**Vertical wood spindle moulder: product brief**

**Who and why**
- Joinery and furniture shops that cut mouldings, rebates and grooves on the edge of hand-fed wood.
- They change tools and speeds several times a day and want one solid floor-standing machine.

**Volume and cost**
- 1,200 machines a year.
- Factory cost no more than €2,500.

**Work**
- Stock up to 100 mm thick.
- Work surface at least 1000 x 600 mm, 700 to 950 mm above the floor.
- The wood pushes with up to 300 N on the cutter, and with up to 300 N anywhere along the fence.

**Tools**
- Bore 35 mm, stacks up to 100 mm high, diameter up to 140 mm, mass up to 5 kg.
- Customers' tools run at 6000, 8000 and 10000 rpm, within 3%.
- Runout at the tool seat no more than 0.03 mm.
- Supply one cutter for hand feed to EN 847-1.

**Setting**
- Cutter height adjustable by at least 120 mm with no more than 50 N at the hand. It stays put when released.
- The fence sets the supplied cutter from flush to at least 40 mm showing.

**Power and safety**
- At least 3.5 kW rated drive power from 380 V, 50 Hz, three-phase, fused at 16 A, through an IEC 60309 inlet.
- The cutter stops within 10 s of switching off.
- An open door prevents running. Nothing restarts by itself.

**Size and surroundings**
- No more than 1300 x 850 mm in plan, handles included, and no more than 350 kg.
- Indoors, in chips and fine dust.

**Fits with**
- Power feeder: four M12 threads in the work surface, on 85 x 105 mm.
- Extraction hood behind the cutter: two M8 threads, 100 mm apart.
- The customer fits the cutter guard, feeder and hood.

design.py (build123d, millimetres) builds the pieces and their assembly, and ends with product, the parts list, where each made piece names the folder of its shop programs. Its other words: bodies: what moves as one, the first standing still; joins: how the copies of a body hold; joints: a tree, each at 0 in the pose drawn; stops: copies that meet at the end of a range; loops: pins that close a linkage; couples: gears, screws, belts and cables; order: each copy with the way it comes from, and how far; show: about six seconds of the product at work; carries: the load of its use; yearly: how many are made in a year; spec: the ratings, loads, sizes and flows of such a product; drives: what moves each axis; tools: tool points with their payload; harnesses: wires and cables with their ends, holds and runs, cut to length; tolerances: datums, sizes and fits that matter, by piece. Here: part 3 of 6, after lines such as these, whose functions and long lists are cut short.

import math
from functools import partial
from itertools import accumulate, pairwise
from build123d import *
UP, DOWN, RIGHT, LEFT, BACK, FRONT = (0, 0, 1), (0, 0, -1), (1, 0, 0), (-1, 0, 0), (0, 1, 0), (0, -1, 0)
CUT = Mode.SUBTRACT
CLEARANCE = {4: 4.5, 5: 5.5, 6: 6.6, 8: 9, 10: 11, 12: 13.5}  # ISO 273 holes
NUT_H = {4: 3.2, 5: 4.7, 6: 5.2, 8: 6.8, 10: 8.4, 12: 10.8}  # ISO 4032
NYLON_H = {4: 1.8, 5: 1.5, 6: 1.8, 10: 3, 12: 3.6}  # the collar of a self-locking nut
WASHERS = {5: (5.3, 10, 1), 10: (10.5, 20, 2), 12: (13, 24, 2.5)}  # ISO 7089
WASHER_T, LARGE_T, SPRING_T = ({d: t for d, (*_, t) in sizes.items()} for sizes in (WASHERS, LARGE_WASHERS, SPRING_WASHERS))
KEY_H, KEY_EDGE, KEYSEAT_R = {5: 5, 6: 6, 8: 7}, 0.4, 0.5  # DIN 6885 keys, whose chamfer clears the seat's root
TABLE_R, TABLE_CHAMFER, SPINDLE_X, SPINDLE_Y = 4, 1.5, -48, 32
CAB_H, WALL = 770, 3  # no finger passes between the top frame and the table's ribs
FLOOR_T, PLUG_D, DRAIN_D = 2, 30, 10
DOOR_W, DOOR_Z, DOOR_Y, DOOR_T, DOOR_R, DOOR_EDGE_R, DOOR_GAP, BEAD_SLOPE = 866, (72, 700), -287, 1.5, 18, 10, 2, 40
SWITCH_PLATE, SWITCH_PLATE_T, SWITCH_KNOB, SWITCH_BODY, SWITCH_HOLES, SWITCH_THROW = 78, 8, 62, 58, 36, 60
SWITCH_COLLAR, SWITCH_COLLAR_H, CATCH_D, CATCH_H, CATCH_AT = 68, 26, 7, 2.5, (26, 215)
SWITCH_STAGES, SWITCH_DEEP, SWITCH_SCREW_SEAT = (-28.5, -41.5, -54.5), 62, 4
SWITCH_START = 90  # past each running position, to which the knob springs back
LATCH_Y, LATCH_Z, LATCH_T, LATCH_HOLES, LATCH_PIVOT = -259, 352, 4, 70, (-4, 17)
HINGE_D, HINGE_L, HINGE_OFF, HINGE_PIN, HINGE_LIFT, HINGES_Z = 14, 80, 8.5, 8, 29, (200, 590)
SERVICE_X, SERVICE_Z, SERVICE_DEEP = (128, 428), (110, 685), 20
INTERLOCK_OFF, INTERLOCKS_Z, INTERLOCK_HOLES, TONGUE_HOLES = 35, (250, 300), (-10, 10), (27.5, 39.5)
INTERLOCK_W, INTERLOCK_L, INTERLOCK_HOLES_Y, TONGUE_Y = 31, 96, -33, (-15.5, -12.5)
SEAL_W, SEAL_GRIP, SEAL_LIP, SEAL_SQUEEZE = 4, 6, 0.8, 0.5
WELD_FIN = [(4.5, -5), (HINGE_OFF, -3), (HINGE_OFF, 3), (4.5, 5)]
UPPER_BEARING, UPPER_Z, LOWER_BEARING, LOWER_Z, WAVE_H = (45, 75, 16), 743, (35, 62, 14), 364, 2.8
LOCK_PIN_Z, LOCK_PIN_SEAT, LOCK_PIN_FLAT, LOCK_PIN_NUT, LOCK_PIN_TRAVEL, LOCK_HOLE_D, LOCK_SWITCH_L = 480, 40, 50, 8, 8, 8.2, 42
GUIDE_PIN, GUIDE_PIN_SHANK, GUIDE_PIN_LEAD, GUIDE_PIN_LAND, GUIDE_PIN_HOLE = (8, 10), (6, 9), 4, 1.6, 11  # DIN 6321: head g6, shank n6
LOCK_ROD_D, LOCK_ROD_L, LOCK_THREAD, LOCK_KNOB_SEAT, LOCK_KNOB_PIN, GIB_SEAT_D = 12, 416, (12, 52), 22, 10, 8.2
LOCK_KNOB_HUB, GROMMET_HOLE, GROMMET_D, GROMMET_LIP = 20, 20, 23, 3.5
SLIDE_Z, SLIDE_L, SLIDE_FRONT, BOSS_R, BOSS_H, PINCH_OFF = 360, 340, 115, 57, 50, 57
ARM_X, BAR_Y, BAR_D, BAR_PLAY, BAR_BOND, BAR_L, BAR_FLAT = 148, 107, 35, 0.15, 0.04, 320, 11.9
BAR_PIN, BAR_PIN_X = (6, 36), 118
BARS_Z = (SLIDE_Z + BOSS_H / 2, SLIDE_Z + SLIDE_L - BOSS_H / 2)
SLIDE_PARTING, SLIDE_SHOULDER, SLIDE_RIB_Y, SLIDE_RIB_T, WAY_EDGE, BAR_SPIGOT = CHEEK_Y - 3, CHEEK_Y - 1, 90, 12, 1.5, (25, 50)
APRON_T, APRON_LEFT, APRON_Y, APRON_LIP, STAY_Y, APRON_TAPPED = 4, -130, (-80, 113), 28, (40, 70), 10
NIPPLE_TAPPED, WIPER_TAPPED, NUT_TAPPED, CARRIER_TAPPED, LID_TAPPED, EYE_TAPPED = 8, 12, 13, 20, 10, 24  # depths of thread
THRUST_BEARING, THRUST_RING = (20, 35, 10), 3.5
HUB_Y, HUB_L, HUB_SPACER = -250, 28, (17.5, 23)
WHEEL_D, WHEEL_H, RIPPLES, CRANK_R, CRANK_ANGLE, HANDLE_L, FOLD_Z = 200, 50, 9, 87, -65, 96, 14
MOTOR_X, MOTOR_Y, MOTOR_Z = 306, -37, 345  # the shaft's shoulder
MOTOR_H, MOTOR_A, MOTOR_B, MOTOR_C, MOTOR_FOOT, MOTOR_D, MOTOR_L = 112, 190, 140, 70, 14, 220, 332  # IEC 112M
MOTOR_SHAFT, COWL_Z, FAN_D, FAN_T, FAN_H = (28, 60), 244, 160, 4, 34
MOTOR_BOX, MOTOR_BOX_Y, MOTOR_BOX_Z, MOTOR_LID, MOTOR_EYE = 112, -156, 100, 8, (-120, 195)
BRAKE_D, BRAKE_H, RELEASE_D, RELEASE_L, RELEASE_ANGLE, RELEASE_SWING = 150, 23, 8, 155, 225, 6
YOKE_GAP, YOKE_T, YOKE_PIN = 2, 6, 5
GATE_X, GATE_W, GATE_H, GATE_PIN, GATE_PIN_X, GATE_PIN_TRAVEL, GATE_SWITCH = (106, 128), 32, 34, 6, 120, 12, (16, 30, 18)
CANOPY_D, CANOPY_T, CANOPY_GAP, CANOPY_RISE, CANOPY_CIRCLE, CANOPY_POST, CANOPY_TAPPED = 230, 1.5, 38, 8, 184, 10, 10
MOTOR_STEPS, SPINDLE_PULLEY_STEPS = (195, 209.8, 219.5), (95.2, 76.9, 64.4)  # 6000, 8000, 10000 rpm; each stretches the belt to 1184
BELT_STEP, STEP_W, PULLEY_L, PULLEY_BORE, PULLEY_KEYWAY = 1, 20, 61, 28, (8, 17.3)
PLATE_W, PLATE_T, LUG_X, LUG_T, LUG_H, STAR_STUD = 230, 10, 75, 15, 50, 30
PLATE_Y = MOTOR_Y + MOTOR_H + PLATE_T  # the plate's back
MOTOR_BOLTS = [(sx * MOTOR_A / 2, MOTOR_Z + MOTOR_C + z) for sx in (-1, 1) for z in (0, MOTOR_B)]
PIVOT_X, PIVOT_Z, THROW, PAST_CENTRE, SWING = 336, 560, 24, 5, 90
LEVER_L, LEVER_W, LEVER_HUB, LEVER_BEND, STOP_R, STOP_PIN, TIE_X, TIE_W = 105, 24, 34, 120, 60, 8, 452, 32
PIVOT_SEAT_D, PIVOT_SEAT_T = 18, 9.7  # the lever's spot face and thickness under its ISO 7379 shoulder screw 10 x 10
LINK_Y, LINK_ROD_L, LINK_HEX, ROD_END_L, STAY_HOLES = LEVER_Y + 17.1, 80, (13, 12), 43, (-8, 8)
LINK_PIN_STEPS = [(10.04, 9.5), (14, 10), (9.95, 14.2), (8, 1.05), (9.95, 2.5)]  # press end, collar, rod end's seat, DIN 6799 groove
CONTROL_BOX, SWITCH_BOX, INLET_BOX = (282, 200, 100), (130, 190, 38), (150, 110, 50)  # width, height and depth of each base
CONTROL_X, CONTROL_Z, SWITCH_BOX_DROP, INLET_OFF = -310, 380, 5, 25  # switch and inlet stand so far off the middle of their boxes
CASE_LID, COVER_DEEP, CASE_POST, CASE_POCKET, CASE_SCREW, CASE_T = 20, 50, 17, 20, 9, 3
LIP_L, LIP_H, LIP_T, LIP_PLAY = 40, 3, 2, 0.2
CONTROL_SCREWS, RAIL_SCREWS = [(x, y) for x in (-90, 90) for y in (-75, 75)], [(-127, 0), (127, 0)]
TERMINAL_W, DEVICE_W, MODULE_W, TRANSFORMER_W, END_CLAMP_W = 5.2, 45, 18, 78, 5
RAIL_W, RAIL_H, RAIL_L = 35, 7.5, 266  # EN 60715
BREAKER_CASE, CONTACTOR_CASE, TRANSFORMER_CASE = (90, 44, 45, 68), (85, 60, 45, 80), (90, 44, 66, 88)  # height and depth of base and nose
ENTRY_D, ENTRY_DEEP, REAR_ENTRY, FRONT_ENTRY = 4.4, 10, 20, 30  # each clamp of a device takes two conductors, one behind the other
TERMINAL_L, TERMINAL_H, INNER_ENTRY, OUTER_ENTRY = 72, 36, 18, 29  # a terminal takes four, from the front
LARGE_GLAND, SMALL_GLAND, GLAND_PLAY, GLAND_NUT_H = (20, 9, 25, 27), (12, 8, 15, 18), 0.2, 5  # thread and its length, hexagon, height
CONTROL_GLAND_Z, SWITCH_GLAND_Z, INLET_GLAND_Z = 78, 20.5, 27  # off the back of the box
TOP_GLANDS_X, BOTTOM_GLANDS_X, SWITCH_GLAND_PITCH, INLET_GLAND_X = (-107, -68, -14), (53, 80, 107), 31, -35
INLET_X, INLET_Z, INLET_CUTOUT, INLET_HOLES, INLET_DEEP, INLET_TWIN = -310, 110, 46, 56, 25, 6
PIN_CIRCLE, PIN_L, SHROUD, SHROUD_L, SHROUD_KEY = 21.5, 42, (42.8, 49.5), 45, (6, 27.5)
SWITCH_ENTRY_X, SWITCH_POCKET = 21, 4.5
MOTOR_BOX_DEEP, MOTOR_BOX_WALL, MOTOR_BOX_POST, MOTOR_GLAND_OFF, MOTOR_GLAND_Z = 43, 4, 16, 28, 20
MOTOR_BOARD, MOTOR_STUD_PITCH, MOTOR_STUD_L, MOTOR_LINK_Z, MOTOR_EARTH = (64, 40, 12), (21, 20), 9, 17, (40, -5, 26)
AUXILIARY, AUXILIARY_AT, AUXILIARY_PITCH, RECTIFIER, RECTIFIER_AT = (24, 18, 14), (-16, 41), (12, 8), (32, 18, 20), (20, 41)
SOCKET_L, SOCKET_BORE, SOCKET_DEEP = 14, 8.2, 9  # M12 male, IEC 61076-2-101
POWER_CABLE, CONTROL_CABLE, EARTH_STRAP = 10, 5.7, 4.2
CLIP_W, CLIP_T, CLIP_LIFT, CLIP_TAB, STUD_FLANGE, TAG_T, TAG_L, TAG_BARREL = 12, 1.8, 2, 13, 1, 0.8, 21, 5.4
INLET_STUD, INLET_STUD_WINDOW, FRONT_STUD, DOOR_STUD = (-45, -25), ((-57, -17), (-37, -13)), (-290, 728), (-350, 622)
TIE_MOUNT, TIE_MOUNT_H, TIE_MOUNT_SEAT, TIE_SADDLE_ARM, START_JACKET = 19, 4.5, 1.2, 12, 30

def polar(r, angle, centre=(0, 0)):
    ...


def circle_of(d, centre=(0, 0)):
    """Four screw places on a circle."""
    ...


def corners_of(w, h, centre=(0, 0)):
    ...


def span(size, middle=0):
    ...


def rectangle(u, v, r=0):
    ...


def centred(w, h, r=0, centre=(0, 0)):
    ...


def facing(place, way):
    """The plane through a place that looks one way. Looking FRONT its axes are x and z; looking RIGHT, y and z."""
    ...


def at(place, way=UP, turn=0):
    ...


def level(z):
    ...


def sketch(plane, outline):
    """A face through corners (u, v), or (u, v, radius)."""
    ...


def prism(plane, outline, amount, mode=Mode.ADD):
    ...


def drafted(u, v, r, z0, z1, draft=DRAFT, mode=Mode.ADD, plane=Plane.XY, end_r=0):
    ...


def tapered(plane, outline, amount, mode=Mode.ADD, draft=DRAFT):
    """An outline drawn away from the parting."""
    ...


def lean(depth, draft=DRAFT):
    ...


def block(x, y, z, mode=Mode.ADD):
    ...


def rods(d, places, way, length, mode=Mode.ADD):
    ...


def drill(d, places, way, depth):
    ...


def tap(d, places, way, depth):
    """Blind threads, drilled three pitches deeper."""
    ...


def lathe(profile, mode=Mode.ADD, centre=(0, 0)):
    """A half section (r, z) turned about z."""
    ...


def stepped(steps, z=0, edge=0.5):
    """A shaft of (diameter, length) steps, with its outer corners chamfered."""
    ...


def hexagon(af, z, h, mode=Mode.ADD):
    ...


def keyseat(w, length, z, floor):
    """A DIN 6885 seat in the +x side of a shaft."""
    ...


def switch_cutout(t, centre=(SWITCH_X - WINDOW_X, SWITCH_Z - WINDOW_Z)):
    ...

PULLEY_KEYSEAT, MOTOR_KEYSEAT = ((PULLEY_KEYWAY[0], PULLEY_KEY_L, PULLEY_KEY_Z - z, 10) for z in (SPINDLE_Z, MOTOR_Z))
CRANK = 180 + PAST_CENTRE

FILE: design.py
STOP_OFF = math.degrees(math.asin((LEVER_W + STOP_PIN) / 2 / STOP_R))
STOP_PINS = [polar(STOP_R, a, (PIVOT_X, PIVOT_Z)) for a in (CRANK + LEVER_BEND + STOP_OFF, CRANK + LEVER_BEND - SWING - STOP_OFF)]
CRANK_PIN = polar(THROW, CRANK, (PIVOT_X, PIVOT_Z))
PIVOT_HOLE, *STOP_HOLES = [(x - MOTOR_X, z - SLIDE_Z) for x, z in [(PIVOT_X, PIVOT_Z), *STOP_PINS]]
TIE_HOLE, LEVER_HOLES, KNOB_HOLE = (0, PIVOT_Z - SLIDE_Z), [(0, 0), (THROW, 0)], polar(LEVER_L, LEVER_BEND)
STAY_THREADS = [(x, SLIDE_L, PLATE_T / 2) for x in STAY_HOLES]


def make_motor_bar():
    with BuildPart() as bar:
        stepped([(BAR_SPIGOT[0] - BAR_BOND, BAR_SPIGOT[1]), (BAR_D - BAR_PLAY, BAR_L)], -BAR_SPIGOT[1], 1)
        block((-BAR_D, -BAR_FLAT), (-BAR_D, BAR_D), (BAR_L - TIE_W - 1, BAR_L), CUT)
        drill(10, [(-BAR_D, 0, TIE_X - ARM_X)], RIGHT, 2 * BAR_D)  # M10
        drill(BAR_PIN[0], [(-BAR_D, 0, BAR_PIN_X - ARM_X)], RIGHT, 2 * BAR_D)
    return bar.part


def make_motor_plate():
    with BuildPart() as plate:
        prism(level(0), rectangle(span(PLATE_W), (-8, SLIDE_L + 8), 10), PLATE_T)
        drill(CLEARANCE[10], [(x, z - SLIDE_Z) for x, z in MOTOR_BOLTS], UP, PLATE_T)  # IEC 112M feet
        drill(8, [PIVOT_HOLE], UP, PLATE_T)  # M8
        drill(STOP_PIN, STOP_HOLES, UP, PLATE_T)
    return plate.part


def motor_lug():
    block((PLATE_Y - BAR_Y, PLATE_Y - BAR_Y + LUG_H), span(LUG_H), span(LUG_T))
    drill(BAR_D, [(0, 0, -LUG_T / 2)], UP, LUG_T)


def make_motor_lug():
    with BuildPart() as lug:
        motor_lug()
    return lug.part


def make_clamp_lug():
    with BuildPart() as lug:
        motor_lug()
        drill(8, [(0, 0)], RIGHT, LUG_H)  # M8
    return lug.part


def make_tie_bar():
    with BuildPart() as tie:
        prism(level(0), rectangle(span(TIE_W), (5, SLIDE_L), 3), PLATE_T)
        drill(CLEARANCE[10], [(0, z - SLIDE_Z) for z in BARS_Z], UP, PLATE_T)
        drill(10, [TIE_HOLE], UP, PLATE_T)
        tap(5, STAY_THREADS, FRONT, APRON_TAPPED)
    return tie.part


def lever_blank():
    with BuildPart() as lever:
        with BuildSketch():
            Circle(LEVER_HUB / 2)
            for length, angle in ((THROW, 0), (LEVER_L, LEVER_BEND)):
                SlotCenterPoint(polar(length / 2, angle), polar(length, angle), LEVER_W)
        extrude(amount=PLATE_T)
        drill(10, LEVER_HOLES, UP, PLATE_T)
        drill(8, [KNOB_HOLE], UP, PLATE_T)  # M8
    return lever.part


def make_tension_lever():
    with BuildPart() as lever:
        add(lever_blank())
        drill(PIVOT_SEAT_D, LEVER_HOLES[:1], UP, PLATE_T - PIVOT_SEAT_T)
    return lever.part


def make_link_pin():
    with BuildPart() as pin:
        stepped(LINK_PIN_STEPS, -LINK_PIN_STEPS[0][1], 0.3)
    return pin.part


# Standard parts

HEX_AF = {4: 7, 5: 8, 6: 10, 8: 13, 10: 16, 12: 18, 16: 24, 20: 30}
KEY_AF = {5: 4, 6: 5, 8: 6, 10: 8, 12: 10}


def make_cap_screw(d, length):
    with BuildPart() as screw:
        stepped([(d, length), ({5: 8.5, 6: 10, 8: 13, 10: 16, 12: 18}[d], d)], -length, 0.4)
        hexagon(KEY_AF[d], d, -0.55 * d, CUT)
    return screw.part


def make_hex_bolt(d, length):
    with BuildPart() as bolt:
        rods(d, [(0, 0)], DOWN, length)
        hexagon(HEX_AF[d], 0, {8: 5.3, 10: 6.4, 12: 7.5}[d])
    return bolt.part


def make_pan_screw(d, length):
    r, h = {4: (4, 3.1), 5: (4.75, 3.7)}[d]
    with BuildPart() as screw:
        lathe([(0, -length), (d / 2, -length), (d / 2, 0), (r, 0), (r, h, 0.55 * h), (0, h)])
        block(span(d), (-0.4, 0.4), (h / 2, h), CUT)
        block((-0.4, 0.4), span(d), (h / 2, h), CUT)
    return screw.part


def make_set_screw(d, length):
    with BuildPart() as screw:
        stepped([(d, length)], -length, 0.6)
        hexagon(d / 2, 0, -4.5, CUT)
    return screw.part


def make_nut(d, h=None, af=None):
    h = h or NUT_H[d]
    with BuildPart() as nut:
        hexagon(af or HEX_AF[d], 0, h)
        drill(d, [(0, 0)], UP, h)
    return nut.part


def make_thin_nut(d):
    return make_nut(d, d / 2)


def make_nylon_nut(d):
    with BuildPart() as nut:
        add(make_nut(d))
        low, high = NUT_H[d], NUT_H[d] + NYLON_H[d]
        lathe([(d / 2, low), (0.47 * HEX_AF[d], low), (0.4 * HEX_AF[d], high), (d / 2, high)])
    return nut.part


def make_washer(bore, d, t):
    with BuildPart() as washer:
        lathe(rectangle((bore / 2, d / 2), (0, t)))
    return washer.part


def make_link_rod():
    """A turnbuckle stud: right-hand thread at one end, left-hand at the other."""
    with BuildPart() as rod:
        stepped([(10, LINK_ROD_L)], -LINK_ROD_L / 2)
        hexagon(LINK_HEX[0], -LINK_HEX[1] / 2, LINK_HEX[1])
    return rod.part


def make_dowel(d, length):
    with BuildPart() as dowel:
        stepped([(d, length)])
    return dowel.part


def make_locating_pin(relieved=False):
    """DIN 6321 B, or C with its head relieved to two lands that look along x."""
    (d, h), (shank, length), lead = GUIDE_PIN, GUIDE_PIN_SHANK, GUIDE_PIN_LEAD
    r = d / 2 - 0.005
    with BuildPart() as pin:
        lathe([(0, 0), (r, 0), (r, h - lead), (r - lean(lead, 15), h), (0, h)])
        if relieved:
            half = [(r, -GUIDE_PIN_LAND / 2), (r, GUIDE_PIN_LAND / 2), (0, shank / 2 + 0.1)]
            prism(level(0), [(s * x, s * y) for s in (1, -1) for x, y in half], h, Mode.INTERSECT)
        stepped([(shank + 0.015, length)], -length, 0.3)
    return pin.part


def make_spring_pin(d, length):
    r, wall = d / 2, d / 5
    with BuildPart() as pin:
        lathe([(r - wall, 0), (r - wall / 2, 0), (r, -wall), (r, wall - length), (r - wall / 2, -length), (r - wall, -length)])
        block((-0.3, 0.3), (-d, 0), (-length, 0), CUT)
    return pin.part


def make_key(seat):
    """DIN 6885 A."""
    w, length, *_ = seat
    with BuildPart() as key:
        with BuildSketch():
            SlotOverall(length, w)
        extrude(amount=KEY_H[w])
        chamfer(key.edges().filter_by(Plane.XY), KEY_EDGE)
    return key.part


def make_inner_ring(bore, d, w):
    return make_washer(bore, bore + 0.32 * (d - bore), w)


def make_outer_ring(bore, d, w):
    return make_washer(bore + 0.32 * (d - bore) + 0.1, d, w)


def make_bush(bore, d, length):
    with BuildPart() as bush:
        stepped([(d, length - 3), (d + 6, 3)], 3 - length, 0.4)
        drill(bore, [(0, 0, 3)], DOWN, length)
    return bush.part


def make_lock_nut(thread, d, h):
    with BuildPart() as nut:
        lathe([(thread / 2, 0), (thread / 2 + 4, 0), (d / 2, 4), (d / 2, h), (thread / 2, h)])
        with PolarLocations(d / 2, 4):
            Box(5, 6, 2 * h, mode=CUT)
    return nut.part


def make_wave_washer():
    t = 0.9
    wave = (WAVE_H - t) / 2
    rims = [Edge.make_spline([(*polar(d / 2, a), wave + wave * math.cos(math.radians(3 * a))) for a in range(0, 360, 10)], periodic=True)
            for d in (52.3, 61.6)]
    with BuildPart() as washer:
        extrude(Face.make_surface_from_curves(*rims), amount=t, dir=UP)
    return washer.part


def make_thrust_seat():
    """The housing washer of a 51104, with its balls and cage."""
    bore, r, t, top = THRUST_BEARING[0] / 2 + 0.5, THRUST_BEARING[1] / 2, THRUST_RING, THRUST_BEARING[2] - THRUST_RING
    with BuildPart() as seat:
        lathe([(bore, 0), (r, 0), (r, t), (r - 1, t), (r - 1, top), (bore + 0.5, top), (bore + 0.5, t), (bore, t)])
    return seat.part


def make_pivot_screw():
    with BuildPart() as screw:
        stepped([(8, 10.2), (6.25, 2.8), (9.96, 10.2), (16, 7)], -13, 0.3)
        hexagon(5, 17.2, -4.2, CUT)
    return screw.part


def make_e_clip():
    with BuildPart() as clip:
        add(make_washer(8, 16, 1))
        block((0, 8), (-3.3, 3.3), (0, 1), CUT)
    return clip.part


def make_rod_end():
    """The eye lies about z, the shank along +x."""
    with BuildPart() as end:
        rods(15, [(ROD_END_L, 0)], LEFT, 32)
        prism(facing((ROD_END_L, 0, 0), RIGHT), [polar(9.8, 60 * k) for k in range(6)], -6.5)
        lathe([(5, -7), (6.5, -7), (8, -5.25), (13, -5.25, 1.5), (13, 5.25, 1.5), (8, 5.25), (6.5, 7), (5, 7)])
        drill(10, [(ROD_END_L, 0)], LEFT, 20)
    return end.part


def make_grease_nipple():
    with BuildPart() as nipple:
        lathe([(1, -5.5), (3, -5.5), (3, 3), (2.45, 4.4), (2.45, 5.8), (3.25, 6.8), (3.25, 7.9), (1.6, 10.5), (1, 10.5)])
        add(make_nut(2, 3, 7))
    return nipple.part


def make_weld_stud(d, length, flange):
    with BuildPart() as stud:
        rods(flange, [(0, 0)], UP, STUD_FLANGE)
        stepped([(d, length)])
    return stud.part


def make_grommet():
    bore, neck, r, lip = LOCK_ROD_D / 2 + 0.1, GROMMET_HOLE / 2, GROMMET_D / 2, GROMMET_LIP
    with BuildPart() as grommet:
        lathe([(bore, -lip), (r, -lip, 2), (r, 0), (neck, 0), (neck, WALL), (r, WALL), (r, WALL + lip, 2), (bore, WALL + lip)])
    return grommet.part


def make_ring_terminal(bore, d):
    with BuildPart() as terminal:
        add(make_washer(bore, d, TAG_T))
        block((d / 2 - 1, TAG_L - 1), span(5), (0, TAG_T))
        rods(TAG_BARREL - 0.4, [(TAG_L, 0, TAG_BARREL / 2)], LEFT, 10)
    return terminal.part


def make_terminal_nut():
    with BuildPart() as nut:
        add(make_washer(*WASHERS[5]))
        add(Pos(Z=WASHER_T[5]) * make_nut(5))
    return nut.part


def star_knob(d, h, hub):
    """DIN 6336."""
    with BuildSketch(level(h / 2)) as star:
        Circle(d / 2)
        with PolarLocations(0.56 * d, 7):
            Circle(0.15 * d, mode=CUT)
        fillet(star.vertices(), 0.06 * d)
    extrude(star.sketch, h / 2)
    lathe([(0, 0), (d, 0), (d, 0.5 * h), (0.3 * d, h), (0, h)], Mode.INTERSECT)
    rods(hub, [(0, 0)], UP, h / 2)


def make_lock_knob():
    with BuildPart() as knob:
        star_knob(63, 42, LOCK_KNOB_HUB)
        drill(12, [(0, 0)], UP, LOCK_KNOB_SEAT)
        drill(4, [(-LOCK_KNOB_HUB / 2, 0, LOCK_KNOB_PIN)], RIGHT, LOCK_KNOB_HUB)
    return knob.part


def make_star_screw():
    with BuildPart() as knob:
        star_knob(40, 26, 14)
        rods(8, [(0, 0)], DOWN, STAR_STUD)
    return knob.part


def make_ball_knob():
    with BuildPart() as knob:
        with Locations((0, 0, 13)):
            Sphere(16)
        split(bisect_by=Plane.XY)
        drill(8, [(0, 0)], UP, 12)
    return knob.part


def make_hinge_pin_half():
    with BuildPart() as half:
        lathe([(0, -HINGE_L / 2), (HINGE_D / 2, -HINGE_L / 2, 5), (HINGE_D / 2, 0),
               (HINGE_PIN / 2, 0), (HINGE_PIN / 2, HINGE_LIFT, 1.2), (0, HINGE_LIFT)])
        prism(level(-1), WELD_FIN, 7 - HINGE_L / 2)
    return half.part


def make_hinge_cap_half():
    bore = HINGE_PIN / 2 + 0.1
    with BuildPart() as half:
        lathe([(bore, 0), (HINGE_D / 2, 0), (HINGE_D / 2, HINGE_L / 2, 5), (0, HINGE_L / 2), (0, HINGE_LIFT + 1), (bore, HINGE_LIFT + 1)])
        prism(level(1), WELD_FIN, HINGE_L / 2 - 7)
    return half.part


def make_lock_barrel():
    with BuildPart() as barrel:
        rods(22, [(0, 0)], DOWN, 18)
        block((-11, 11), (-10, 10), (-18, 0), Mode.INTERSECT)
        lathe([(0, 0), (14, 0), (14, 4, 2), (0, 4)])
        drill(15.1, [(0, 0, 4)], DOWN, 22)
    return barrel.part


def make_lock_cam():
    grip = SERVICE_DEEP + WALL
    with BuildPart() as cam:
        rods(15, [(0, 0, -5)], DOWN, grip - 5)
        block((-4, 4), (-4, 4), (-5, 3))
        prism(level(-grip), rectangle((-45, 9.5), (-9.5, 9.5), 6), -4)
        hexagon(10, -grip - 4, -4)
    return cam.part


# Bought units


def make_handwheel():
    """A dished solid wheel with finger ripples inside its rim."""
    r = WHEEL_D / 2
    with BuildPart() as wheel:
        lathe([(14, 0), (22, 0), (23, 18, 6), (r - 26, 24), (r, 22, 10), (r, WHEEL_H, 11),
               (r - 23, WHEEL_H, 8), (r - 28, 32, 5), (26, HUB_L), (14, HUB_L)])
        with Locations((0, 0, WHEEL_H - 8)):
            with PolarLocations(r - 47, RIPPLES, 180 / RIPPLES):
                Cone(22, 30, 18, mode=CUT)
        rods(25, [(CRANK_R, 0, 30)], UP, WHEEL_H - 30 + 1)
        drill(10, [(CRANK_R, 0, WHEEL_H + 1)], DOWN, 16)
    return wheel.part


def make_handwheel_bush():
    with BuildPart() as bush:
        add(make_washer(16, 28, HUB_L))
        block((0, 10.3), (-2.5, 2.5), (0, HUB_L), CUT)
    return bush.part


def make_handle_fork():
    with BuildPart() as fork:
        prism(facing((0, 8, 0), FRONT), [(-6, 1), (6, 1), (6, FOLD_Z + 6, 5.9), (-6, FOLD_Z + 6, 5.9)], 16)
        block((-6, 6), span(10.2), (0, 2 * FOLD_Z), CUT)
        stepped([(10, 15), (20, 4)], -15)
        rods(4, [(0, 8, FOLD_Z)], FRONT, 16)
    return fork.part


def make_handle_pin():
    """It folds over the wheel's dish, so that the door passes at any place of the crank."""
    with BuildPart() as pin:
        stepped([(10, HANDLE_L - FOLD_Z + 1), (19, 4)], FOLD_Z - 5, 1)
        drill(4.1, [(0, 8, FOLD_Z)], FRONT, 16)
    return pin.part


def make_handle_grip():
    foot = FOLD_Z + 6.5
    with BuildPart() as grip:
        lathe([(5.05, foot), (9.5, foot), (12.5, 62, 80), (11.5, HANDLE_L - 4.1, 2), (5.05, HANDLE_L - 4.1)])
    return grip.part


def make_floor_plug():
    r = PLUG_D / 2
    with BuildPart() as plug:
        lathe([(0, 1.5), (r + 2.5, 1.2), (r + 2.5, 0), (r - 0.05, 0), (r - 0.05, -FLOOR_T),
               (r + 0.5, -FLOOR_T - 0.4), (r - 0.5, -10), (r - 1.4, -10), (r - 1.4, 0), (0, 0)])
        with Locations((0, 0, -6)):
            with PolarLocations(r, 6):
                Box(6, 2.6, 10, mode=CUT)
    return plug.part


RELEASE_Z, FAN_Z = COWL_Z + RELEASE_D, COWL_Z + BRAKE_H
GATE_PIN_Z = lean(GATE_PIN_X, RELEASE_SWING) - (RELEASE_D + GATE_PIN) / 2 / math.cos(math.radians(RELEASE_SWING))  # under the lifted lever
LOCK_SOCKET, GATE_GLAND = at((-LOCK_SWITCH_L, 0, 7), LEFT), at((0, 0, -GATE_SWITCH[2]), DOWN, 90)
CANOPY_POSTS = [polar(CANOPY_CIRCLE / 2, 135 + 120 * k) for k in range(3)]  # the first stands in the apron's window
INTERLOCK_GLAND = at((0, -INTERLOCK_L, INTERLOCK_W / 2), FRONT)
BOX_FLOOR = facing((0, MOTOR_BOX_Y + MOTOR_BOX_DEEP, MOTOR_BOX_Z), FRONT)  # of the motor's terminal box
BOX_ENTRIES = [(size, BOX_FLOOR.location * at((-MOTOR_BOX / 2, s * MOTOR_GLAND_OFF, MOTOR_GLAND_Z), LEFT))
               for size, s in ((LARGE_GLAND, -1), (SMALL_GLAND, 1))]
BOX_SCREWS = corners_of(MOTOR_BOX - MOTOR_BOX_POST, MOTOR_BOX - MOTOR_BOX_POST)
PHASE_STUDS = [(k * MOTOR_STUD_PITCH[0], 0, MOTOR_LINK_Z) for k in (-1, 0, 1)]  # U1, V1, W1


def make_motor_housing():
    """Origin at the shaft's shoulder; the shaft points down, the feet to +y."""
    r, front, back, (eye_y, eye_z) = MOTOR_D / 2, 31, COWL_Z, MOTOR_EYE
    feet, lid = (MOTOR_C - 18, MOTOR_C + MOTOR_B + 18), BOX_FLOOR.offset(MOTOR_BOX_DEEP)
    room = (MOTOR_BOX - 2 * MOTOR_BOX_WALL, MOTOR_BOX - 2 * MOTOR_BOX_POST)
    with BuildPart() as housing:
        lathe([(0, 1), (44, 1), (44, 11), (101, 11), (101, front), (105.5, front), (105.5, 57), (97, 57), (97, back), (0, back)])
        with BuildSketch(level(front)):
            with PolarLocations(r - 11, 36):
                Rectangle(22, 4)
        extrude(amount=back - front)  # cooling fins
        for s in (-1, 1):
            block((s * 57, s * 112), (MOTOR_H - MOTOR_FOOT, MOTOR_H), feet)
            block((s * 57, s * 75), (55, MOTOR_H), feet)
        drill(12, [(x, MOTOR_H, z - MOTOR_Z) for x, z in MOTOR_BOLTS], FRONT, MOTOR_FOOT)
        prism(facing((-6, 0, 0), RIGHT), rectangle((eye_y - 20, -r / 2), span(40, eye_z), 18), 12)  # lifting eye
        drill(18, [(-6, eye_y, eye_z)], RIGHT, 12)
        prism(lid, centred(MOTOR_BOX, MOTOR_BOX, 8), -78)  # terminal box
        for size in (room, room[::-1]):
            prism(BOX_FLOOR, centred(*size, 3), MOTOR_BOX_DEEP, CUT)
        rods(14, [BOX_FLOOR.from_local_coords(MOTOR_EARTH[:2])], FRONT, MOTOR_EARTH[2] - STUD_FLANGE)  # boss of the earth stud
        drill(5, [lid.from_local_coords(p) for p in BOX_SCREWS], BACK, LID_TAPPED)
        for (d, *_), place in BOX_ENTRIES:
            drill(d, [place.position], RIGHT, MOTOR_BOX_WALL)
        lathe([(0, 0), (17.1, 0), (17.1, 81), (49, 81), (49, 194), (15.1, 194), (15.1, back), (0, back)], CUT)
    return housing.part


def lid_lips(w, h, joint):
    """Four lips with a lead-in, which locate a lid in the mouth of its box."""
    for k, side in enumerate((w, h, w, h)):
        way, u = Vector(*polar(1, 90 * k)), side / 2 - LIP_PLAY
        across = Plane(origin=joint.origin, x_dir=way, z_dir=way.cross(joint.z_dir)).offset(-LIP_L / 2)
        prism(across, [(u + 1, -LIP_H), (u + 1, 0), (u, 0), (u, LIP_H - 1), (u - 1, LIP_H), (u - LIP_T, LIP_H), (u - LIP_T, -LIP_H)], LIP_L)


def make_motor_lid():
    with BuildPart() as lid:
        prism(level(0), centred(MOTOR_BOX + 4, MOTOR_BOX + 4, 10), MOTOR_LID)
        lid_lips(MOTOR_BOX - 2 * MOTOR_BOX_WALL, MOTOR_BOX - 2 * MOTOR_BOX_WALL, facing((0, 0, 0), DOWN))
        drill(CLEARANCE[5], BOX_SCREWS, UP, MOTOR_LID)
        drill(11, [(*p, MOTOR_LID / 2) for p in BOX_SCREWS], UP, MOTOR_LID)
    return lid.part


def make_motor_board():
    """The terminal board, the push-in block for the release switch, and the brake's rectifier, which comes wired to U1, V1 and the coil."""
    with BuildPart() as board:
        for (w, h, deep), centre in ((MOTOR_BOARD, (0, MOTOR_STUD_PITCH[1] / 2)), (AUXILIARY, AUXILIARY_AT), (RECTIFIER, RECTIFIER_AT)):
            prism(level(0), centred(w, h, 2, centre), deep)
        drill(ENTRY_D, [(*p, AUXILIARY[2]) for p in corners_of(*AUXILIARY_PITCH, AUXILIARY_AT)], DOWN, ENTRY_DEEP)
    return board.part


def make_motor_terminal():
    """The two M5 studs of a phase, with their link set for delta. Origin: on the link, under the ring terminal."""
    foot, row = MOTOR_BOARD[2] - MOTOR_LINK_Z, MOTOR_STUD_PITCH[1]
    with BuildPart() as studs:
        rods(5, [(0, y, foot) for y in (0, row)], UP, MOTOR_STUD_L - foot)
        add([Pos(0, y, foot) * make_nut(5, -foot - 1) for y in (0, row)])
        prism(level(0), centred(10, row + 10, 4, (0, row / 2)), -1)
        add(Pos(0, row) * make_nut(5))
    return studs.part


def make_motor_earth_stud():
    with BuildPart() as stud:
        rods(10, [(0, 0)], DOWN, STUD_FLANGE)
        rods(5, [(0, 0)], UP, MOTOR_STUD_L)
    return stud.part


def make_motor_cowl():
    r, z, slot, nuts = MOTOR_D / 2, MOTOR_L, RELEASE_D + 0.4, [(*p, MOTOR_L) for p in CANOPY_POSTS]
    with BuildPart() as cowl:
        lathe([(r - 6, COWL_Z), (r, COWL_Z), (r, z, 11), (0, z), (0, z - 3), (r - 6, z - 3, 6)])
        with BuildSketch(level(z)):
            for ring in (79, 66, 53, 40, 27):
                Circle(ring + 4)
                Circle(ring - 4, mode=CUT)
            with PolarLocations(0, 3):
                Rectangle(MOTOR_D, 9, mode=CUT)
        extrude(amount=-3, mode=CUT)  # air grille
        gate = Plane(origin=(0, 0, RELEASE_Z), x_dir=polar(1, RELEASE_ANGLE + 90), z_dir=polar(1, RELEASE_ANGLE))
        prism(gate.offset(GATE_X[0]), rectangle(span(GATE_W), (-RELEASE_D, GATE_H - RELEASE_D)), GATE_X[1] - GATE_X[0])
        prism(gate, rectangle(span(slot), (-RELEASE_D / 2, slot / 2 + lean(GATE_X[1], RELEASE_SWING)), 2), GATE_X[1], CUT)  # for the release lever
        drill(GATE_PIN + 0.1, [gate.from_local_coords((-GATE_W / 2, GATE_PIN_Z, GATE_PIN_X))], gate.x_dir, GATE_W)  # for its catch
        drill(GATE_PIN - 1.5, [(*polar(GATE_PIN_X, RELEASE_ANGLE), COWL_Z)], UP, RELEASE_D)  # for its switch's button
        rods(CANOPY_POST, nuts, DOWN, CANOPY_TAPPED)
        drill(5, nuts, DOWN, CANOPY_TAPPED)  # M5, for the canopy
    return cowl.part


def make_motor_canopy():
    """The roof that a motor takes when it stands shaft down. The air enters under its rim."""
    r, flat, under, t = CANOPY_D / 2, CANOPY_CIRCLE / 2 - CANOPY_POST, CANOPY_GAP, CANOPY_T
    skin = [(0, under + CANOPY_RISE), (10, under + CANOPY_RISE), (flat, under), (r - 8, under), (r, under - 4)]
    with BuildPart() as canopy:
        lathe([*skin, *[(x, z + t) for x, z in skin[::-1]]])
        rods(CANOPY_POST, CANOPY_POSTS, UP, under)
        drill(CLEARANCE[5], CANOPY_POSTS, UP, under + t)
    return canopy.part


def make_motor_shaft():
    end = -MOTOR_SHAFT[1]
    with BuildPart() as shaft:
        stepped([MOTOR_SHAFT, (34, 84), (97, 107), (30, 79), (44, 36)], end)
        keyseat(*MOTOR_KEYSEAT)
        drill(10, [(0, 0, end)], UP, 22)
        rods(FAN_D, [(0, 0, FAN_Z)], UP, FAN_T)  # the iron fan's back is the brake's disc
        with Locations((0, 0, FAN_Z + FAN_T + FAN_H / 2)):
            with PolarLocations(48, 7):
                Box(62, 3, FAN_H)
    return shaft.part


def make_motor_brake():
    """Coil body and lined armature. Its springs press the lining on the fan while the motor has no current."""
    r, armature, lining = BRAKE_D / 2, BRAKE_H - 7, BRAKE_H - 2
    with BuildPart() as brake:
        lathe([(25, 0), (r, 0), (r, armature - 0.5), (r - 8, armature - 0.5), (r - 8, armature), (r, armature),
               (r, lining), (r - 2, lining), (r - 2, BRAKE_H), (r - 18, BRAKE_H), (r - 18, lining), (25, lining)])
        for way in (polar(1, RELEASE_ANGLE + a) for a in (-90, 90)):
            drill(YOKE_PIN + 0.1, [(0, 0, RELEASE_Z - COWL_Z)], way, r)
    return brake.part


def make_brake_release():
    """A yoke that draws the armature off while its lever is lifted. Its catch keeps it there; freed, the brake's springs throw it back."""
    r = BRAKE_D / 2 + YOKE_GAP
    with BuildPart() as release:
        lathe(rectangle((r, r + YOKE_T), span(RELEASE_D + 1)))
        block((-BRAKE_D, -YOKE_T), span(2 * BRAKE_D), span(BRAKE_H), CUT)
        rods(YOKE_PIN, [(0, s * r - YOKE_T) for s in (-1, 1)], BACK, 2 * YOKE_T)
        rods(RELEASE_D, [(r + 3, 0)], RIGHT, RELEASE_L - r - 3)
        with Locations((RELEASE_L, 0)):
            Sphere(10)
    return release.part


def make_release_catch():
    """A sprung pin that waits against the lever's side and snaps in under it as it is lifted; pulled by its knob, it lets the lever drop."""
    r, knob = GATE_PIN / 2, (GATE_W - RELEASE_D) / 2 + GATE_PIN_TRAVEL
    with BuildPart() as catch:  # its spring is inside the unit
        lathe([(0, 0), (r - 0.5, 0), (r, 0.5), (r, knob), (6, knob), (6, knob + 6, 2), (9, knob + 9), (9, knob + 14, 2), (0, knob + 14)])
    return catch.part


def make_release_switch():
    """Under the lever's gate, and closed only while the lever is down: the motor can't start with its brake latched off."""
    deep, w, h = GATE_SWITCH
    with BuildPart() as case:
        prism(level(0), centred(deep, w, 2), -h)
        rods(GATE_PIN - 2, [(0, 0)], UP, RELEASE_D / 2)  # its button, pressed in by the lever
        add(GATE_GLAND * gland_head(SMALL_GLAND, CONTROL_CABLE))
    return case.part


BELT_CENTRES = math.hypot(MOTOR_X - SPINDLE_X, MOTOR_Y - SPINDLE_Y)

def make_belt():
    r1, r2 = SPINDLE_PULLEY_STEPS[BELT_STEP] / 2, MOTOR_STEPS[BELT_STEP] / 2
    a = 90 + math.degrees(math.asin((r2 - r1) / BELT_CENTRES))
    with BuildPart() as belt:
        with BuildLine() as pitch_line:
            Line(polar(r1, a), polar(r2, a, (BELT_CENTRES, 0)))
            ThreePointArc(*[polar(r2, b, (BELT_CENTRES, 0)) for b in (a, 0, -a)])
            Line(polar(r2, -a, (BELT_CENTRES, 0)), polar(r1, -a))
            ThreePointArc(*[polar(r1, b) for b in (-a, 180, a)])
        across = Plane(origin=polar(r1, a), x_dir=polar(1, a), z_dir=polar(1, a - 90))
        sweep(sketch(across, [(2, -4.9), (2, 4.9), (-6, 2.25), (-6, -2.25)]), pitch_line.wire())
    return belt.part


def m12_socket():
    """M12 x 1 male, A-coded: four pins of 1 on a circle of 5, at 45 degrees to the key."""
    floor = SOCKET_L - SOCKET_DEEP
    with BuildPart() as socket:
        stepped([(13.5, floor - 1), (12, SOCKET_DEEP + 1)])
        drill(SOCKET_BORE, [(0, 0, floor)], UP, SOCKET_DEEP)
        rods(1, [(*p, floor) for p in circle_of(5)], UP, 6)
        rods(1.5, [(SOCKET_BORE / 2, 0, floor)], UP, SOCKET_DEEP)
    return socket.part


def make_plunger_body():
    """It stands so high above the slide's lower boss that switch and socket turn all round as it is screwed in; it is plugged afterwards."""
    with BuildPart() as body:
        rods(16, [(0, 0)], DOWN, 26)
        hexagon(19, 0, 8)
        block((-LOCK_SWITCH_L, -8), (-5, 5), (0, 8))
        block((-LOCK_SWITCH_L, -12), (-8, 8), (0, 14))  # its switch is closed only while the pin is parked
        add(LOCK_SOCKET * m12_socket())
        drill(8.06, [(0, 0, 8)], DOWN, 34)
    return body.part


def make_plunger_pin():
    with BuildPart() as pin:
        lathe([(0, -26), (3.4, -26), (4, -25.4), (4, 16), (9.5, 16), (9.5, 28, 5), (15.5, 33, 2), (15.5, 40, 4), (6, 45), (0, 45)])
    return pin.part


def make_latch_case():
    """Origin on the door's side, x outward."""
    with BuildPart() as case:
        prism(facing((0, 0, 0), RIGHT), centred(42, 92, 6), LATCH_T)
        fillet(case.edges().group_by(Axis.X)[-1], 2)
        block((-14, 0), (-11, 11), (-26, 26))
        block((-12, LATCH_T), (-8.7, 8.7), (-24, 24), CUT)  # finger well
        block((-14, -12), (-8.7, 8.7), (2, 24), CUT)
        rods(4, [(LATCH_PIVOT[0], -10, LATCH_PIVOT[1])], BACK, 20)
        drill(CLEARANCE[4], [(0, 0, s * LATCH_HOLES / 2) for s in (-1, 1)], RIGHT, LATCH_T)
    return case.part


def make_latch_paddle():
    x, z = LATCH_PIVOT
    with BuildPart() as paddle:
        prism(facing((x, 8.5, z), FRONT), [(4, -26), (7, -26), (7, 0), (3, 4.5), (-3, 4.5), (-5, 2.5), (-13, 2.5), (-13, 22),
                                           (-5, 27), (-5, 31), (-17, 31), (-17, -2.5), (-5, -2.5), (-2, -5), (4, -7)], 17)
        prism(level(z + 20), [(x - 13, 8.5), (x - 5, 8.5), (x - 5, -5.5)], 11, CUT)  # a 30 degree slam bevel meets the keeper's tip
        drill(4.1, [(x, -10, z)], BACK, 20)
    return paddle.part


def make_door_seal():
    """A soft lip that keeps the door from rattling; the cabinet is vented."""

    def inset(s):
        return rectangle((s - DOOR_W / 2, DOOR_W / 2 - s), (DOOR_Z[0] + s, DOOR_Z[1] - s), DOOR_R - s)

    with BuildPart() as seal:
        root = DOOR_GAP - SEAL_LIP
        rise = root + SEAL_SQUEEZE
        tapered(level(-SEAL_SQUEEZE), inset(SEAL_W - SEAL_LIP - rise), rise, draft=45)
        tapered(level(-SEAL_SQUEEZE), inset(SEAL_W - rise), rise, CUT, 45)
        prism(level(root), inset(0), SEAL_LIP)
        prism(level(DOOR_GAP), inset(DOOR_T), SEAL_GRIP)
        prism(level(root), inset(SEAL_W), SEAL_LIP + SEAL_GRIP, CUT)
    return seal.part


def make_switch_plate():
    t, r = SWITCH_PLATE_T, SWITCH_COLLAR / 2
    with BuildPart() as plate:
        prism(level(0), centred(SWITCH_PLATE, SWITCH_PLATE, 6), t)
        fillet(plate.edges().group_by(Axis.Z)[-1], 1.5)
        lathe([(SWITCH_KNOB / 2 + 0.3, t), (r + 0.5, t), (r, SWITCH_COLLAR_H, 1), (SWITCH_KNOB / 2 + 0.3, SWITCH_COLLAR_H)])
        for angle in (-5, 30, 65):  # for padlocks
            drill(7, [(0, 0, t + 8)], polar(1, angle), r + 1)
        drill(8.2, [(0, 0)], UP, t)
        drill(CLEARANCE[4], corners_of(SWITCH_HOLES, SWITCH_HOLES), UP, t)
        drill(8.5, [(*p, t) for p in corners_of(SWITCH_HOLES, SWITCH_HOLES)], DOWN, SWITCH_SCREW_SEAT)
        with Locations(*[at((0, 0, SWITCH_COLLAR_H), UP, a) for a in (-SWITCH_START, -SWITCH_THROW, 0, SWITCH_THROW, SWITCH_START)]):
            with Locations((0, r - 1)):
                Box(1, 5, 1, mode=CUT)  # a mark for each position
    return plate.part


def switch_pole(side, row, stage):
    """The floor of a terminal's pocket, looking out of the switch. Each contact lies across its stage, from the left side to the right."""
    return at((side * (SWITCH_BODY / 2 - SWITCH_POCKET), row * SWITCH_BODY / 4, SWITCH_STAGES[stage]), (side, 0, 0))


def switch_entry(side, row, stage):
    """Where a core goes in under that terminal's screw, from above or below."""
    return at((side * SWITCH_ENTRY_X, row * SWITCH_BODY / 2, SWITCH_STAGES[stage]), (0, row, 0))


SWITCH_BACK = at((0, -TIE_MOUNT / 2, TIE_MOUNT_SEAT - SWITCH_DEEP), DOWN, 90)  # the sunk field of its end plate
SWITCH_POLES = [(side, row, stage) for side in (-1, 1) for row in (-1, 1) for stage in range(len(SWITCH_STAGES))]


def make_switch_body():
    """It comes with its reversing links fitted inside. The lower row takes the three phases; the start contact is the last of the upper row."""
    with BuildPart() as body:
        prism(level(0), centred(SWITCH_BODY, SWITCH_BODY, 4), -SWITCH_DEEP)
        with Locations(*[switch_pole(*pole) for pole in SWITCH_POLES]):
            Box(12, 10, SWITCH_POCKET, align=(Align.CENTER, Align.CENTER, Align.MIN), mode=CUT)
        with Locations(*[switch_entry(*pole) for pole in SWITCH_POLES]):
            Cylinder(ENTRY_D / 2, SWITCH_BODY / 4, align=(Align.CENTER, Align.CENTER, Align.MAX), mode=CUT)
        add(make_switch_terminals(), mode=CUT)
        tapered(Plane(SWITCH_BACK), centred(TIE_MOUNT + 0.4, TIE_MOUNT + 0.4, 2), TIE_MOUNT_SEAT, CUT, -15)
        drill(8.1, [(0, 0)], DOWN, 8)
        drill(4, corners_of(SWITCH_HOLES, SWITCH_HOLES), DOWN, 12)
    return body.part


def make_switch_terminals():
    with BuildPart() as screws:
        with Locations(*[switch_pole(*pole) for pole in SWITCH_POLES]):
            Cylinder(4.5, 3.5, align=(Align.CENTER, Align.CENTER, Align.MIN))
            Box(9, 7, 7, align=(Align.CENTER, Align.CENTER, Align.MAX))  # its clamp
            with Locations((0, 0, 3.5)):
                Box(9, 1, 2, mode=CUT)
        with Locations(*[switch_entry(*pole) * Pos(Z=-1) for pole in SWITCH_POLES]):  # the clamp's cage, which takes the ferrule
            Box(6, 6, ENTRY_DEEP, align=(Align.CENTER, Align.CENTER, Align.MAX))
            Cylinder(ENTRY_D / 2, SWITCH_BODY / 4 - 1, align=(Align.CENTER, Align.CENTER, Align.MAX), mode=CUT)
    return screws.part


def make_switch_knob():
    r, z, top = SWITCH_KNOB / 2, SWITCH_PLATE_T + 0.2, SWITCH_COLLAR_H
    with BuildPart() as knob:
        lathe([(0, -10), (4, -10), (4, z), (r, z), (r, top, 2), (0, top)])
        drafted((-8, 8), (3 - r, r - 3), 7, top - 2, top + 13, 4, end_r=4)  # grip
        drill(CATCH_D + 0.1, [(*polar(*CATCH_AT), top)], DOWN, 3)
        drill(CATCH_D + 1.5, [(*polar(*CATCH_AT), top - 3)], DOWN, 1)  # the button's stroke and spring are inside the unit
    return knob.part


def make_switch_catch():
    """The button that frees the knob from 0; its flange keeps it in."""
    r = CATCH_D / 2
    with BuildPart() as catch:
        lathe([(0, -4), (r + 0.7, -4), (r + 0.7, -3), (r, -3), (r, CATCH_H, 1), (0, CATCH_H)])
    return catch.part


def gland_head(size, cable):
    """Hexagon and dome nut, with the seal closed on the cable."""
    *_, af, h = size
    with BuildPart() as head:
        lathe([(0, 0), (af / 2 - 0.5, 0), (af / 2 - 0.5, h, af / 5), (0, h)])
        hexagon(af, 0, h / 4)
        hexagon(af, h / 4 + 1, h / 3)
        drill(cable, [(0, 0)], UP, h)
    return head.part


def make_gland(size, cable):
    d, length, _, h = size
    with BuildPart() as gland:
        add(gland_head(size, cable))
        stepped([(d, length)], -length)
        drill(0.65 * d, [(0, 0, -length)], UP, length + h / 2)
    return gland.part


def make_interlock():
    """The back lies on z = 0, the head's top at y = 0; the tongue leaves toward +x."""
    w = INTERLOCK_W
    with BuildPart() as body:
        prism(level(0), rectangle(span(w), (-INTERLOCK_L, 0), 2), w)
        block((-8, w / 2), (TONGUE_Y[0] - 1, TONGUE_Y[1] + 1), (CASE_T, w - CASE_T), CUT)
        drill(4.3, [(x, INTERLOCK_HOLES_Y) for x in INTERLOCK_HOLES], UP, w)
        add(INTERLOCK_GLAND * gland_head(SMALL_GLAND, CONTROL_CABLE))
    return body.part


def make_interlock_tongue():
    with BuildPart() as tongue:
        block((-6, TONGUE_HOLES[1] + 6), TONGUE_Y, span(16, INTERLOCK_W / 2))
        drill(4.3, [(x, 0, INTERLOCK_W / 2) for x in TONGUE_HOLES], FRONT, INTERLOCK_W)
    return tongue.part


def lid_screws(size):
    return corners_of(size[0] - 2 * CASE_SCREW, size[1] - 2 * CASE_SCREW)


def wall_entry(size, x, side, z):
    """The place of a gland in the top (side 1) or bottom wall of a box."""
    return at((x, side * size[1] / 2, z), (0, side, 0))


CONTROL_ENTRIES = [*[(size, wall_entry(CONTROL_BOX, x, 1, CONTROL_GLAND_Z))
                     for size, x in zip((SMALL_GLAND, LARGE_GLAND, LARGE_GLAND), TOP_GLANDS_X)],
                   *[(SMALL_GLAND, wall_entry(CONTROL_BOX, x, -1, CONTROL_GLAND_Z)) for x in BOTTOM_GLANDS_X]]
SWITCH_ENTRIES = [(LARGE_GLAND if k else SMALL_GLAND, wall_entry(SWITCH_BOX, k * SWITCH_GLAND_PITCH, -1, SWITCH_GLAND_Z)) for k in (1, 0, -1)]
INLET_ENTRIES = [(LARGE_GLAND, wall_entry(INLET_BOX, INLET_GLAND_X, 1, INLET_GLAND_Z))]


def enclosure(size, hole, entries=(), post=CASE_POST):
    """A base or a lid, with a post in each corner and a hole for each gland."""
    w, h, deep = size
    prism(level(0), centred(w, h, 8), deep)
    prism(level(CASE_T), centred(w - 2 * CASE_T, h - 2 * post, CASE_T), deep, CUT)
    prism(level(CASE_T), centred(w - 2 * post, h - 2 * CASE_T, CASE_T), deep, CUT)
    drill(hole, [(*p, deep) for p in lid_screws(size)], DOWN, CASE_LID)
    for (d, *_), place in entries:
        drill(d + GLAND_PLAY, [place.position], -place.z_axis.direction, CASE_T)


def make_lid(size, deep=CASE_LID):
    """A deep lid has a pocket at each corner, down to its screw."""
    w, h, _ = size
    with BuildPart() as lid:
        enclosure((w, h, deep), CLEARANCE[4], post=CASE_POCKET + CASE_T if deep > CASE_LID else CASE_POST)
        for corner in corners_of(w, h) * (deep > CASE_LID):
            prism(level(0), centred(2 * CASE_POCKET, 2 * CASE_POCKET, 8, corner), deep - CASE_LID, CUT)
        lid_lips(w - 2 * CASE_T, h - 2 * CASE_T, level(deep))
    return lid.part


def make_control_box():
    with BuildPart() as box:
        enclosure(CONTROL_BOX, 4, CONTROL_ENTRIES)
        drill(CLEARANCE[5], CONTROL_SCREWS, UP, CASE_T)
        drill(CLEARANCE[4], RAIL_SCREWS, UP, CASE_T)
    return box.part


def make_switch_box():
    """A low base, over whose rim a screwdriver reaches the switch's terminals with the cables already in their glands."""
    with BuildPart() as box:
        enclosure(SWITCH_BOX, 4, SWITCH_ENTRIES)
        switch_cutout(CASE_T, (0, SWITCH_BOX_DROP))
    return box.part


def make_inlet_box():
    """The inlet's screws hold it on the back wall, round the inlet's terminals and the main earth stud."""
    with BuildPart() as box:
        enclosure(INLET_BOX, 4, INLET_ENTRIES)
        drill(INLET_CUTOUT, [(INLET_OFF, 0)], UP, CASE_T)
        drill(CLEARANCE[5], corners_of(INLET_HOLES, INLET_HOLES, (INLET_OFF, 0)), UP, CASE_T)
        prism(level(0), rectangle(*INLET_STUD_WINDOW, 8), CASE_T, CUT)
    return box.part


def make_din_rail():
    half = [(13.5, 0), (13.5, RAIL_H - 1), (RAIL_W / 2, RAIL_H - 1), (RAIL_W / 2, RAIL_H), (12.5, RAIL_H), (12.5, 1)]
    with BuildPart() as rail:
        prism(facing((-RAIL_L / 2, 0, 0), RIGHT), [*half, *[(-y, z) for y, z in half[::-1]]], RAIL_L)
        drill(CLEARANCE[4], RAIL_SCREWS, UP, 1)
    return rail.part


def make_din_device(w, h, shoulder, nose, deep, poles):
    """A case on a 35 mm rail, from x = 0 to w, with a clamp for two conductors above and below for each pole."""
    with BuildPart() as case:
        block((0, w), span(h), (2, RAIL_H + shoulder))
        block((0, w), span(nose), (2, RAIL_H + deep))
        block((0, w), span(RAIL_W - 3), (0, RAIL_H), CUT)
        block((0, w), span(RAIL_W + 0.2), (RAIL_H - 1.1, RAIL_H), CUT)
        for k in range(poles):
            for way in (FRONT, BACK):
                x, y = (k + 0.5) * w / poles, h / 2 - ENTRY_DEEP
                drill(ENTRY_D, [(x, way[1] * y, z) for z in (REAR_ENTRY, FRONT_ENTRY)], way, ENTRY_DEEP)
                drill(5, [(x, way[1] * (y + ENTRY_DEEP / 2), FRONT_ENTRY + 5)], UP, deep)  # for the screwdriver
    return case.part


def make_motor_breaker():
    x, face = DEVICE_W / 2, RAIL_H + BREAKER_CASE[-1]
    with BuildPart() as breaker:
        add(make_din_device(DEVICE_W, *BREAKER_CASE, 3))
        rods(28, [(x, 5, face)], UP, 3)  # rotary handle
        drafted(span(7, x), span(26, 5), 3, face + 3, face + 14, 3)
        rods(10, [(x - 13, -15, face)], UP, 1.5)  # dial for the tripping current
        block(span(1, x - 13), span(7, -15), (face + 0.5, face + 1.5), CUT)
    return breaker.part


TERMINAL_ENTRIES = [(TERMINAL_W / 2, y, TERMINAL_H) for y in (OUTER_ENTRY, INNER_ENTRY, -INNER_ENTRY, -OUTER_ENTRY)]


def make_terminal_bar(earthed=False):
    """The current bar, with a pair of jaws in each entry. That of an earth block has a foot on the rail."""
    top = TERMINAL_H - ENTRY_DEEP
    with BuildPart() as bar:
        block((1, TERMINAL_W - 1), span(2 * OUTER_ENTRY + ENTRY_D + 1), (top - 2, top))
        for _, y, z in TERMINAL_ENTRIES:
            block((1, TERMINAL_W - 1), span(ENTRY_D + 1, y), (top, z - 1))
        drill(ENTRY_D, TERMINAL_ENTRIES, DOWN, ENTRY_DEEP)
        if earthed:
            block((1.6, TERMINAL_W - 1.6), span(RAIL_W), (RAIL_H, top))
    return bar.part


def make_terminal(earthed=False):
    with BuildPart() as case:
        add(make_din_device(TERMINAL_W, TERMINAL_L, TERMINAL_H - RAIL_H - 6, TERMINAL_L - 6, TERMINAL_H - RAIL_H, 0))
        drill(ENTRY_D, TERMINAL_ENTRIES, DOWN, ENTRY_DEEP)
        add(make_terminal_bar(earthed), mode=CUT)
    return case.part


INLET_PINS = [(d, polar(PIN_CIRCLE / 2, 180 + 90 * k)) for k, d in enumerate((5, 5, 5, 7))]  # IEC 60309, 16 A: L1, L2, L3, and earth at 6 h
INLET_CLAMPS = [*[p for _, p in INLET_PINS[:3]], *[(x, PIN_CIRCLE / 2) for x in span(INLET_TWIN)]]  # the earth pin has two


def make_inlet_pins():
    tail = INLET_DEEP - ENTRY_DEEP
    with BuildPart() as pins:
        for d, place in INLET_PINS:
            rods(d, [(*place, -tail)], UP, tail + PIN_L)
        rods(INLET_TWIN + 0.5, [(*p, 1 - INLET_DEEP) for p in INLET_CLAMPS], UP, ENTRY_DEEP)  # the clamps' cages
        drill(ENTRY_D, [(*p, -INLET_DEEP) for p in INLET_CLAMPS], UP, ENTRY_DEEP)
    return pins.part


def make_inlet():
    bore, r = (d / 2 for d in SHROUD)
    with BuildPart() as inlet:
        prism(level(0), centred(70, 70, 6), 5)
        lathe([(0, -INLET_DEEP), (22, -INLET_DEEP, 3), (22, 0), (r, 0), (r, SHROUD_L), (bore, SHROUD_L), (bore, 8), (0, 8)])
        block(span(SHROUD_KEY[0]), (r - 1, SHROUD_KEY[1]), (0, SHROUD_L))  # the key, beside the earth pin
        add(make_inlet_pins(), mode=CUT)
        drill(ENTRY_D, [(*p, -INLET_DEEP) for p in INLET_CLAMPS], UP, ENTRY_DEEP)
        drill(CLEARANCE[5], corners_of(INLET_HOLES, INLET_HOLES), UP, 5)
    return inlet.part


def make_cable_clip(d):
    eye = [(0, -CLIP_W / 2, d / 2 + CLIP_LIFT)]
    with BuildPart() as clip:
        rods(d + 2 * CLIP_T, eye, BACK, CLIP_W)
        block((0, CLIP_TAB + CLIP_W / 2), span(CLIP_W), (0, CLIP_T))
        drill(d, eye, BACK, CLIP_W)
        drill(5.3, [(CLIP_TAB, 0)], UP, CLIP_T)
    return clip.part


def tie_bridge(y):
    prism(level(0), centred(8, 6, 1, (0, y)), TIE_MOUNT_H)
    block(span(4), span(6, y), (TIE_MOUNT_H / 3, 2 * TIE_MOUNT_H / 3), CUT)


def make_tie_mount():
    with BuildPart() as mount:
        prism(level(0), centred(TIE_MOUNT, TIE_MOUNT, 2), TIE_MOUNT_H / 3)
        tie_bridge(0)
    return mount.part
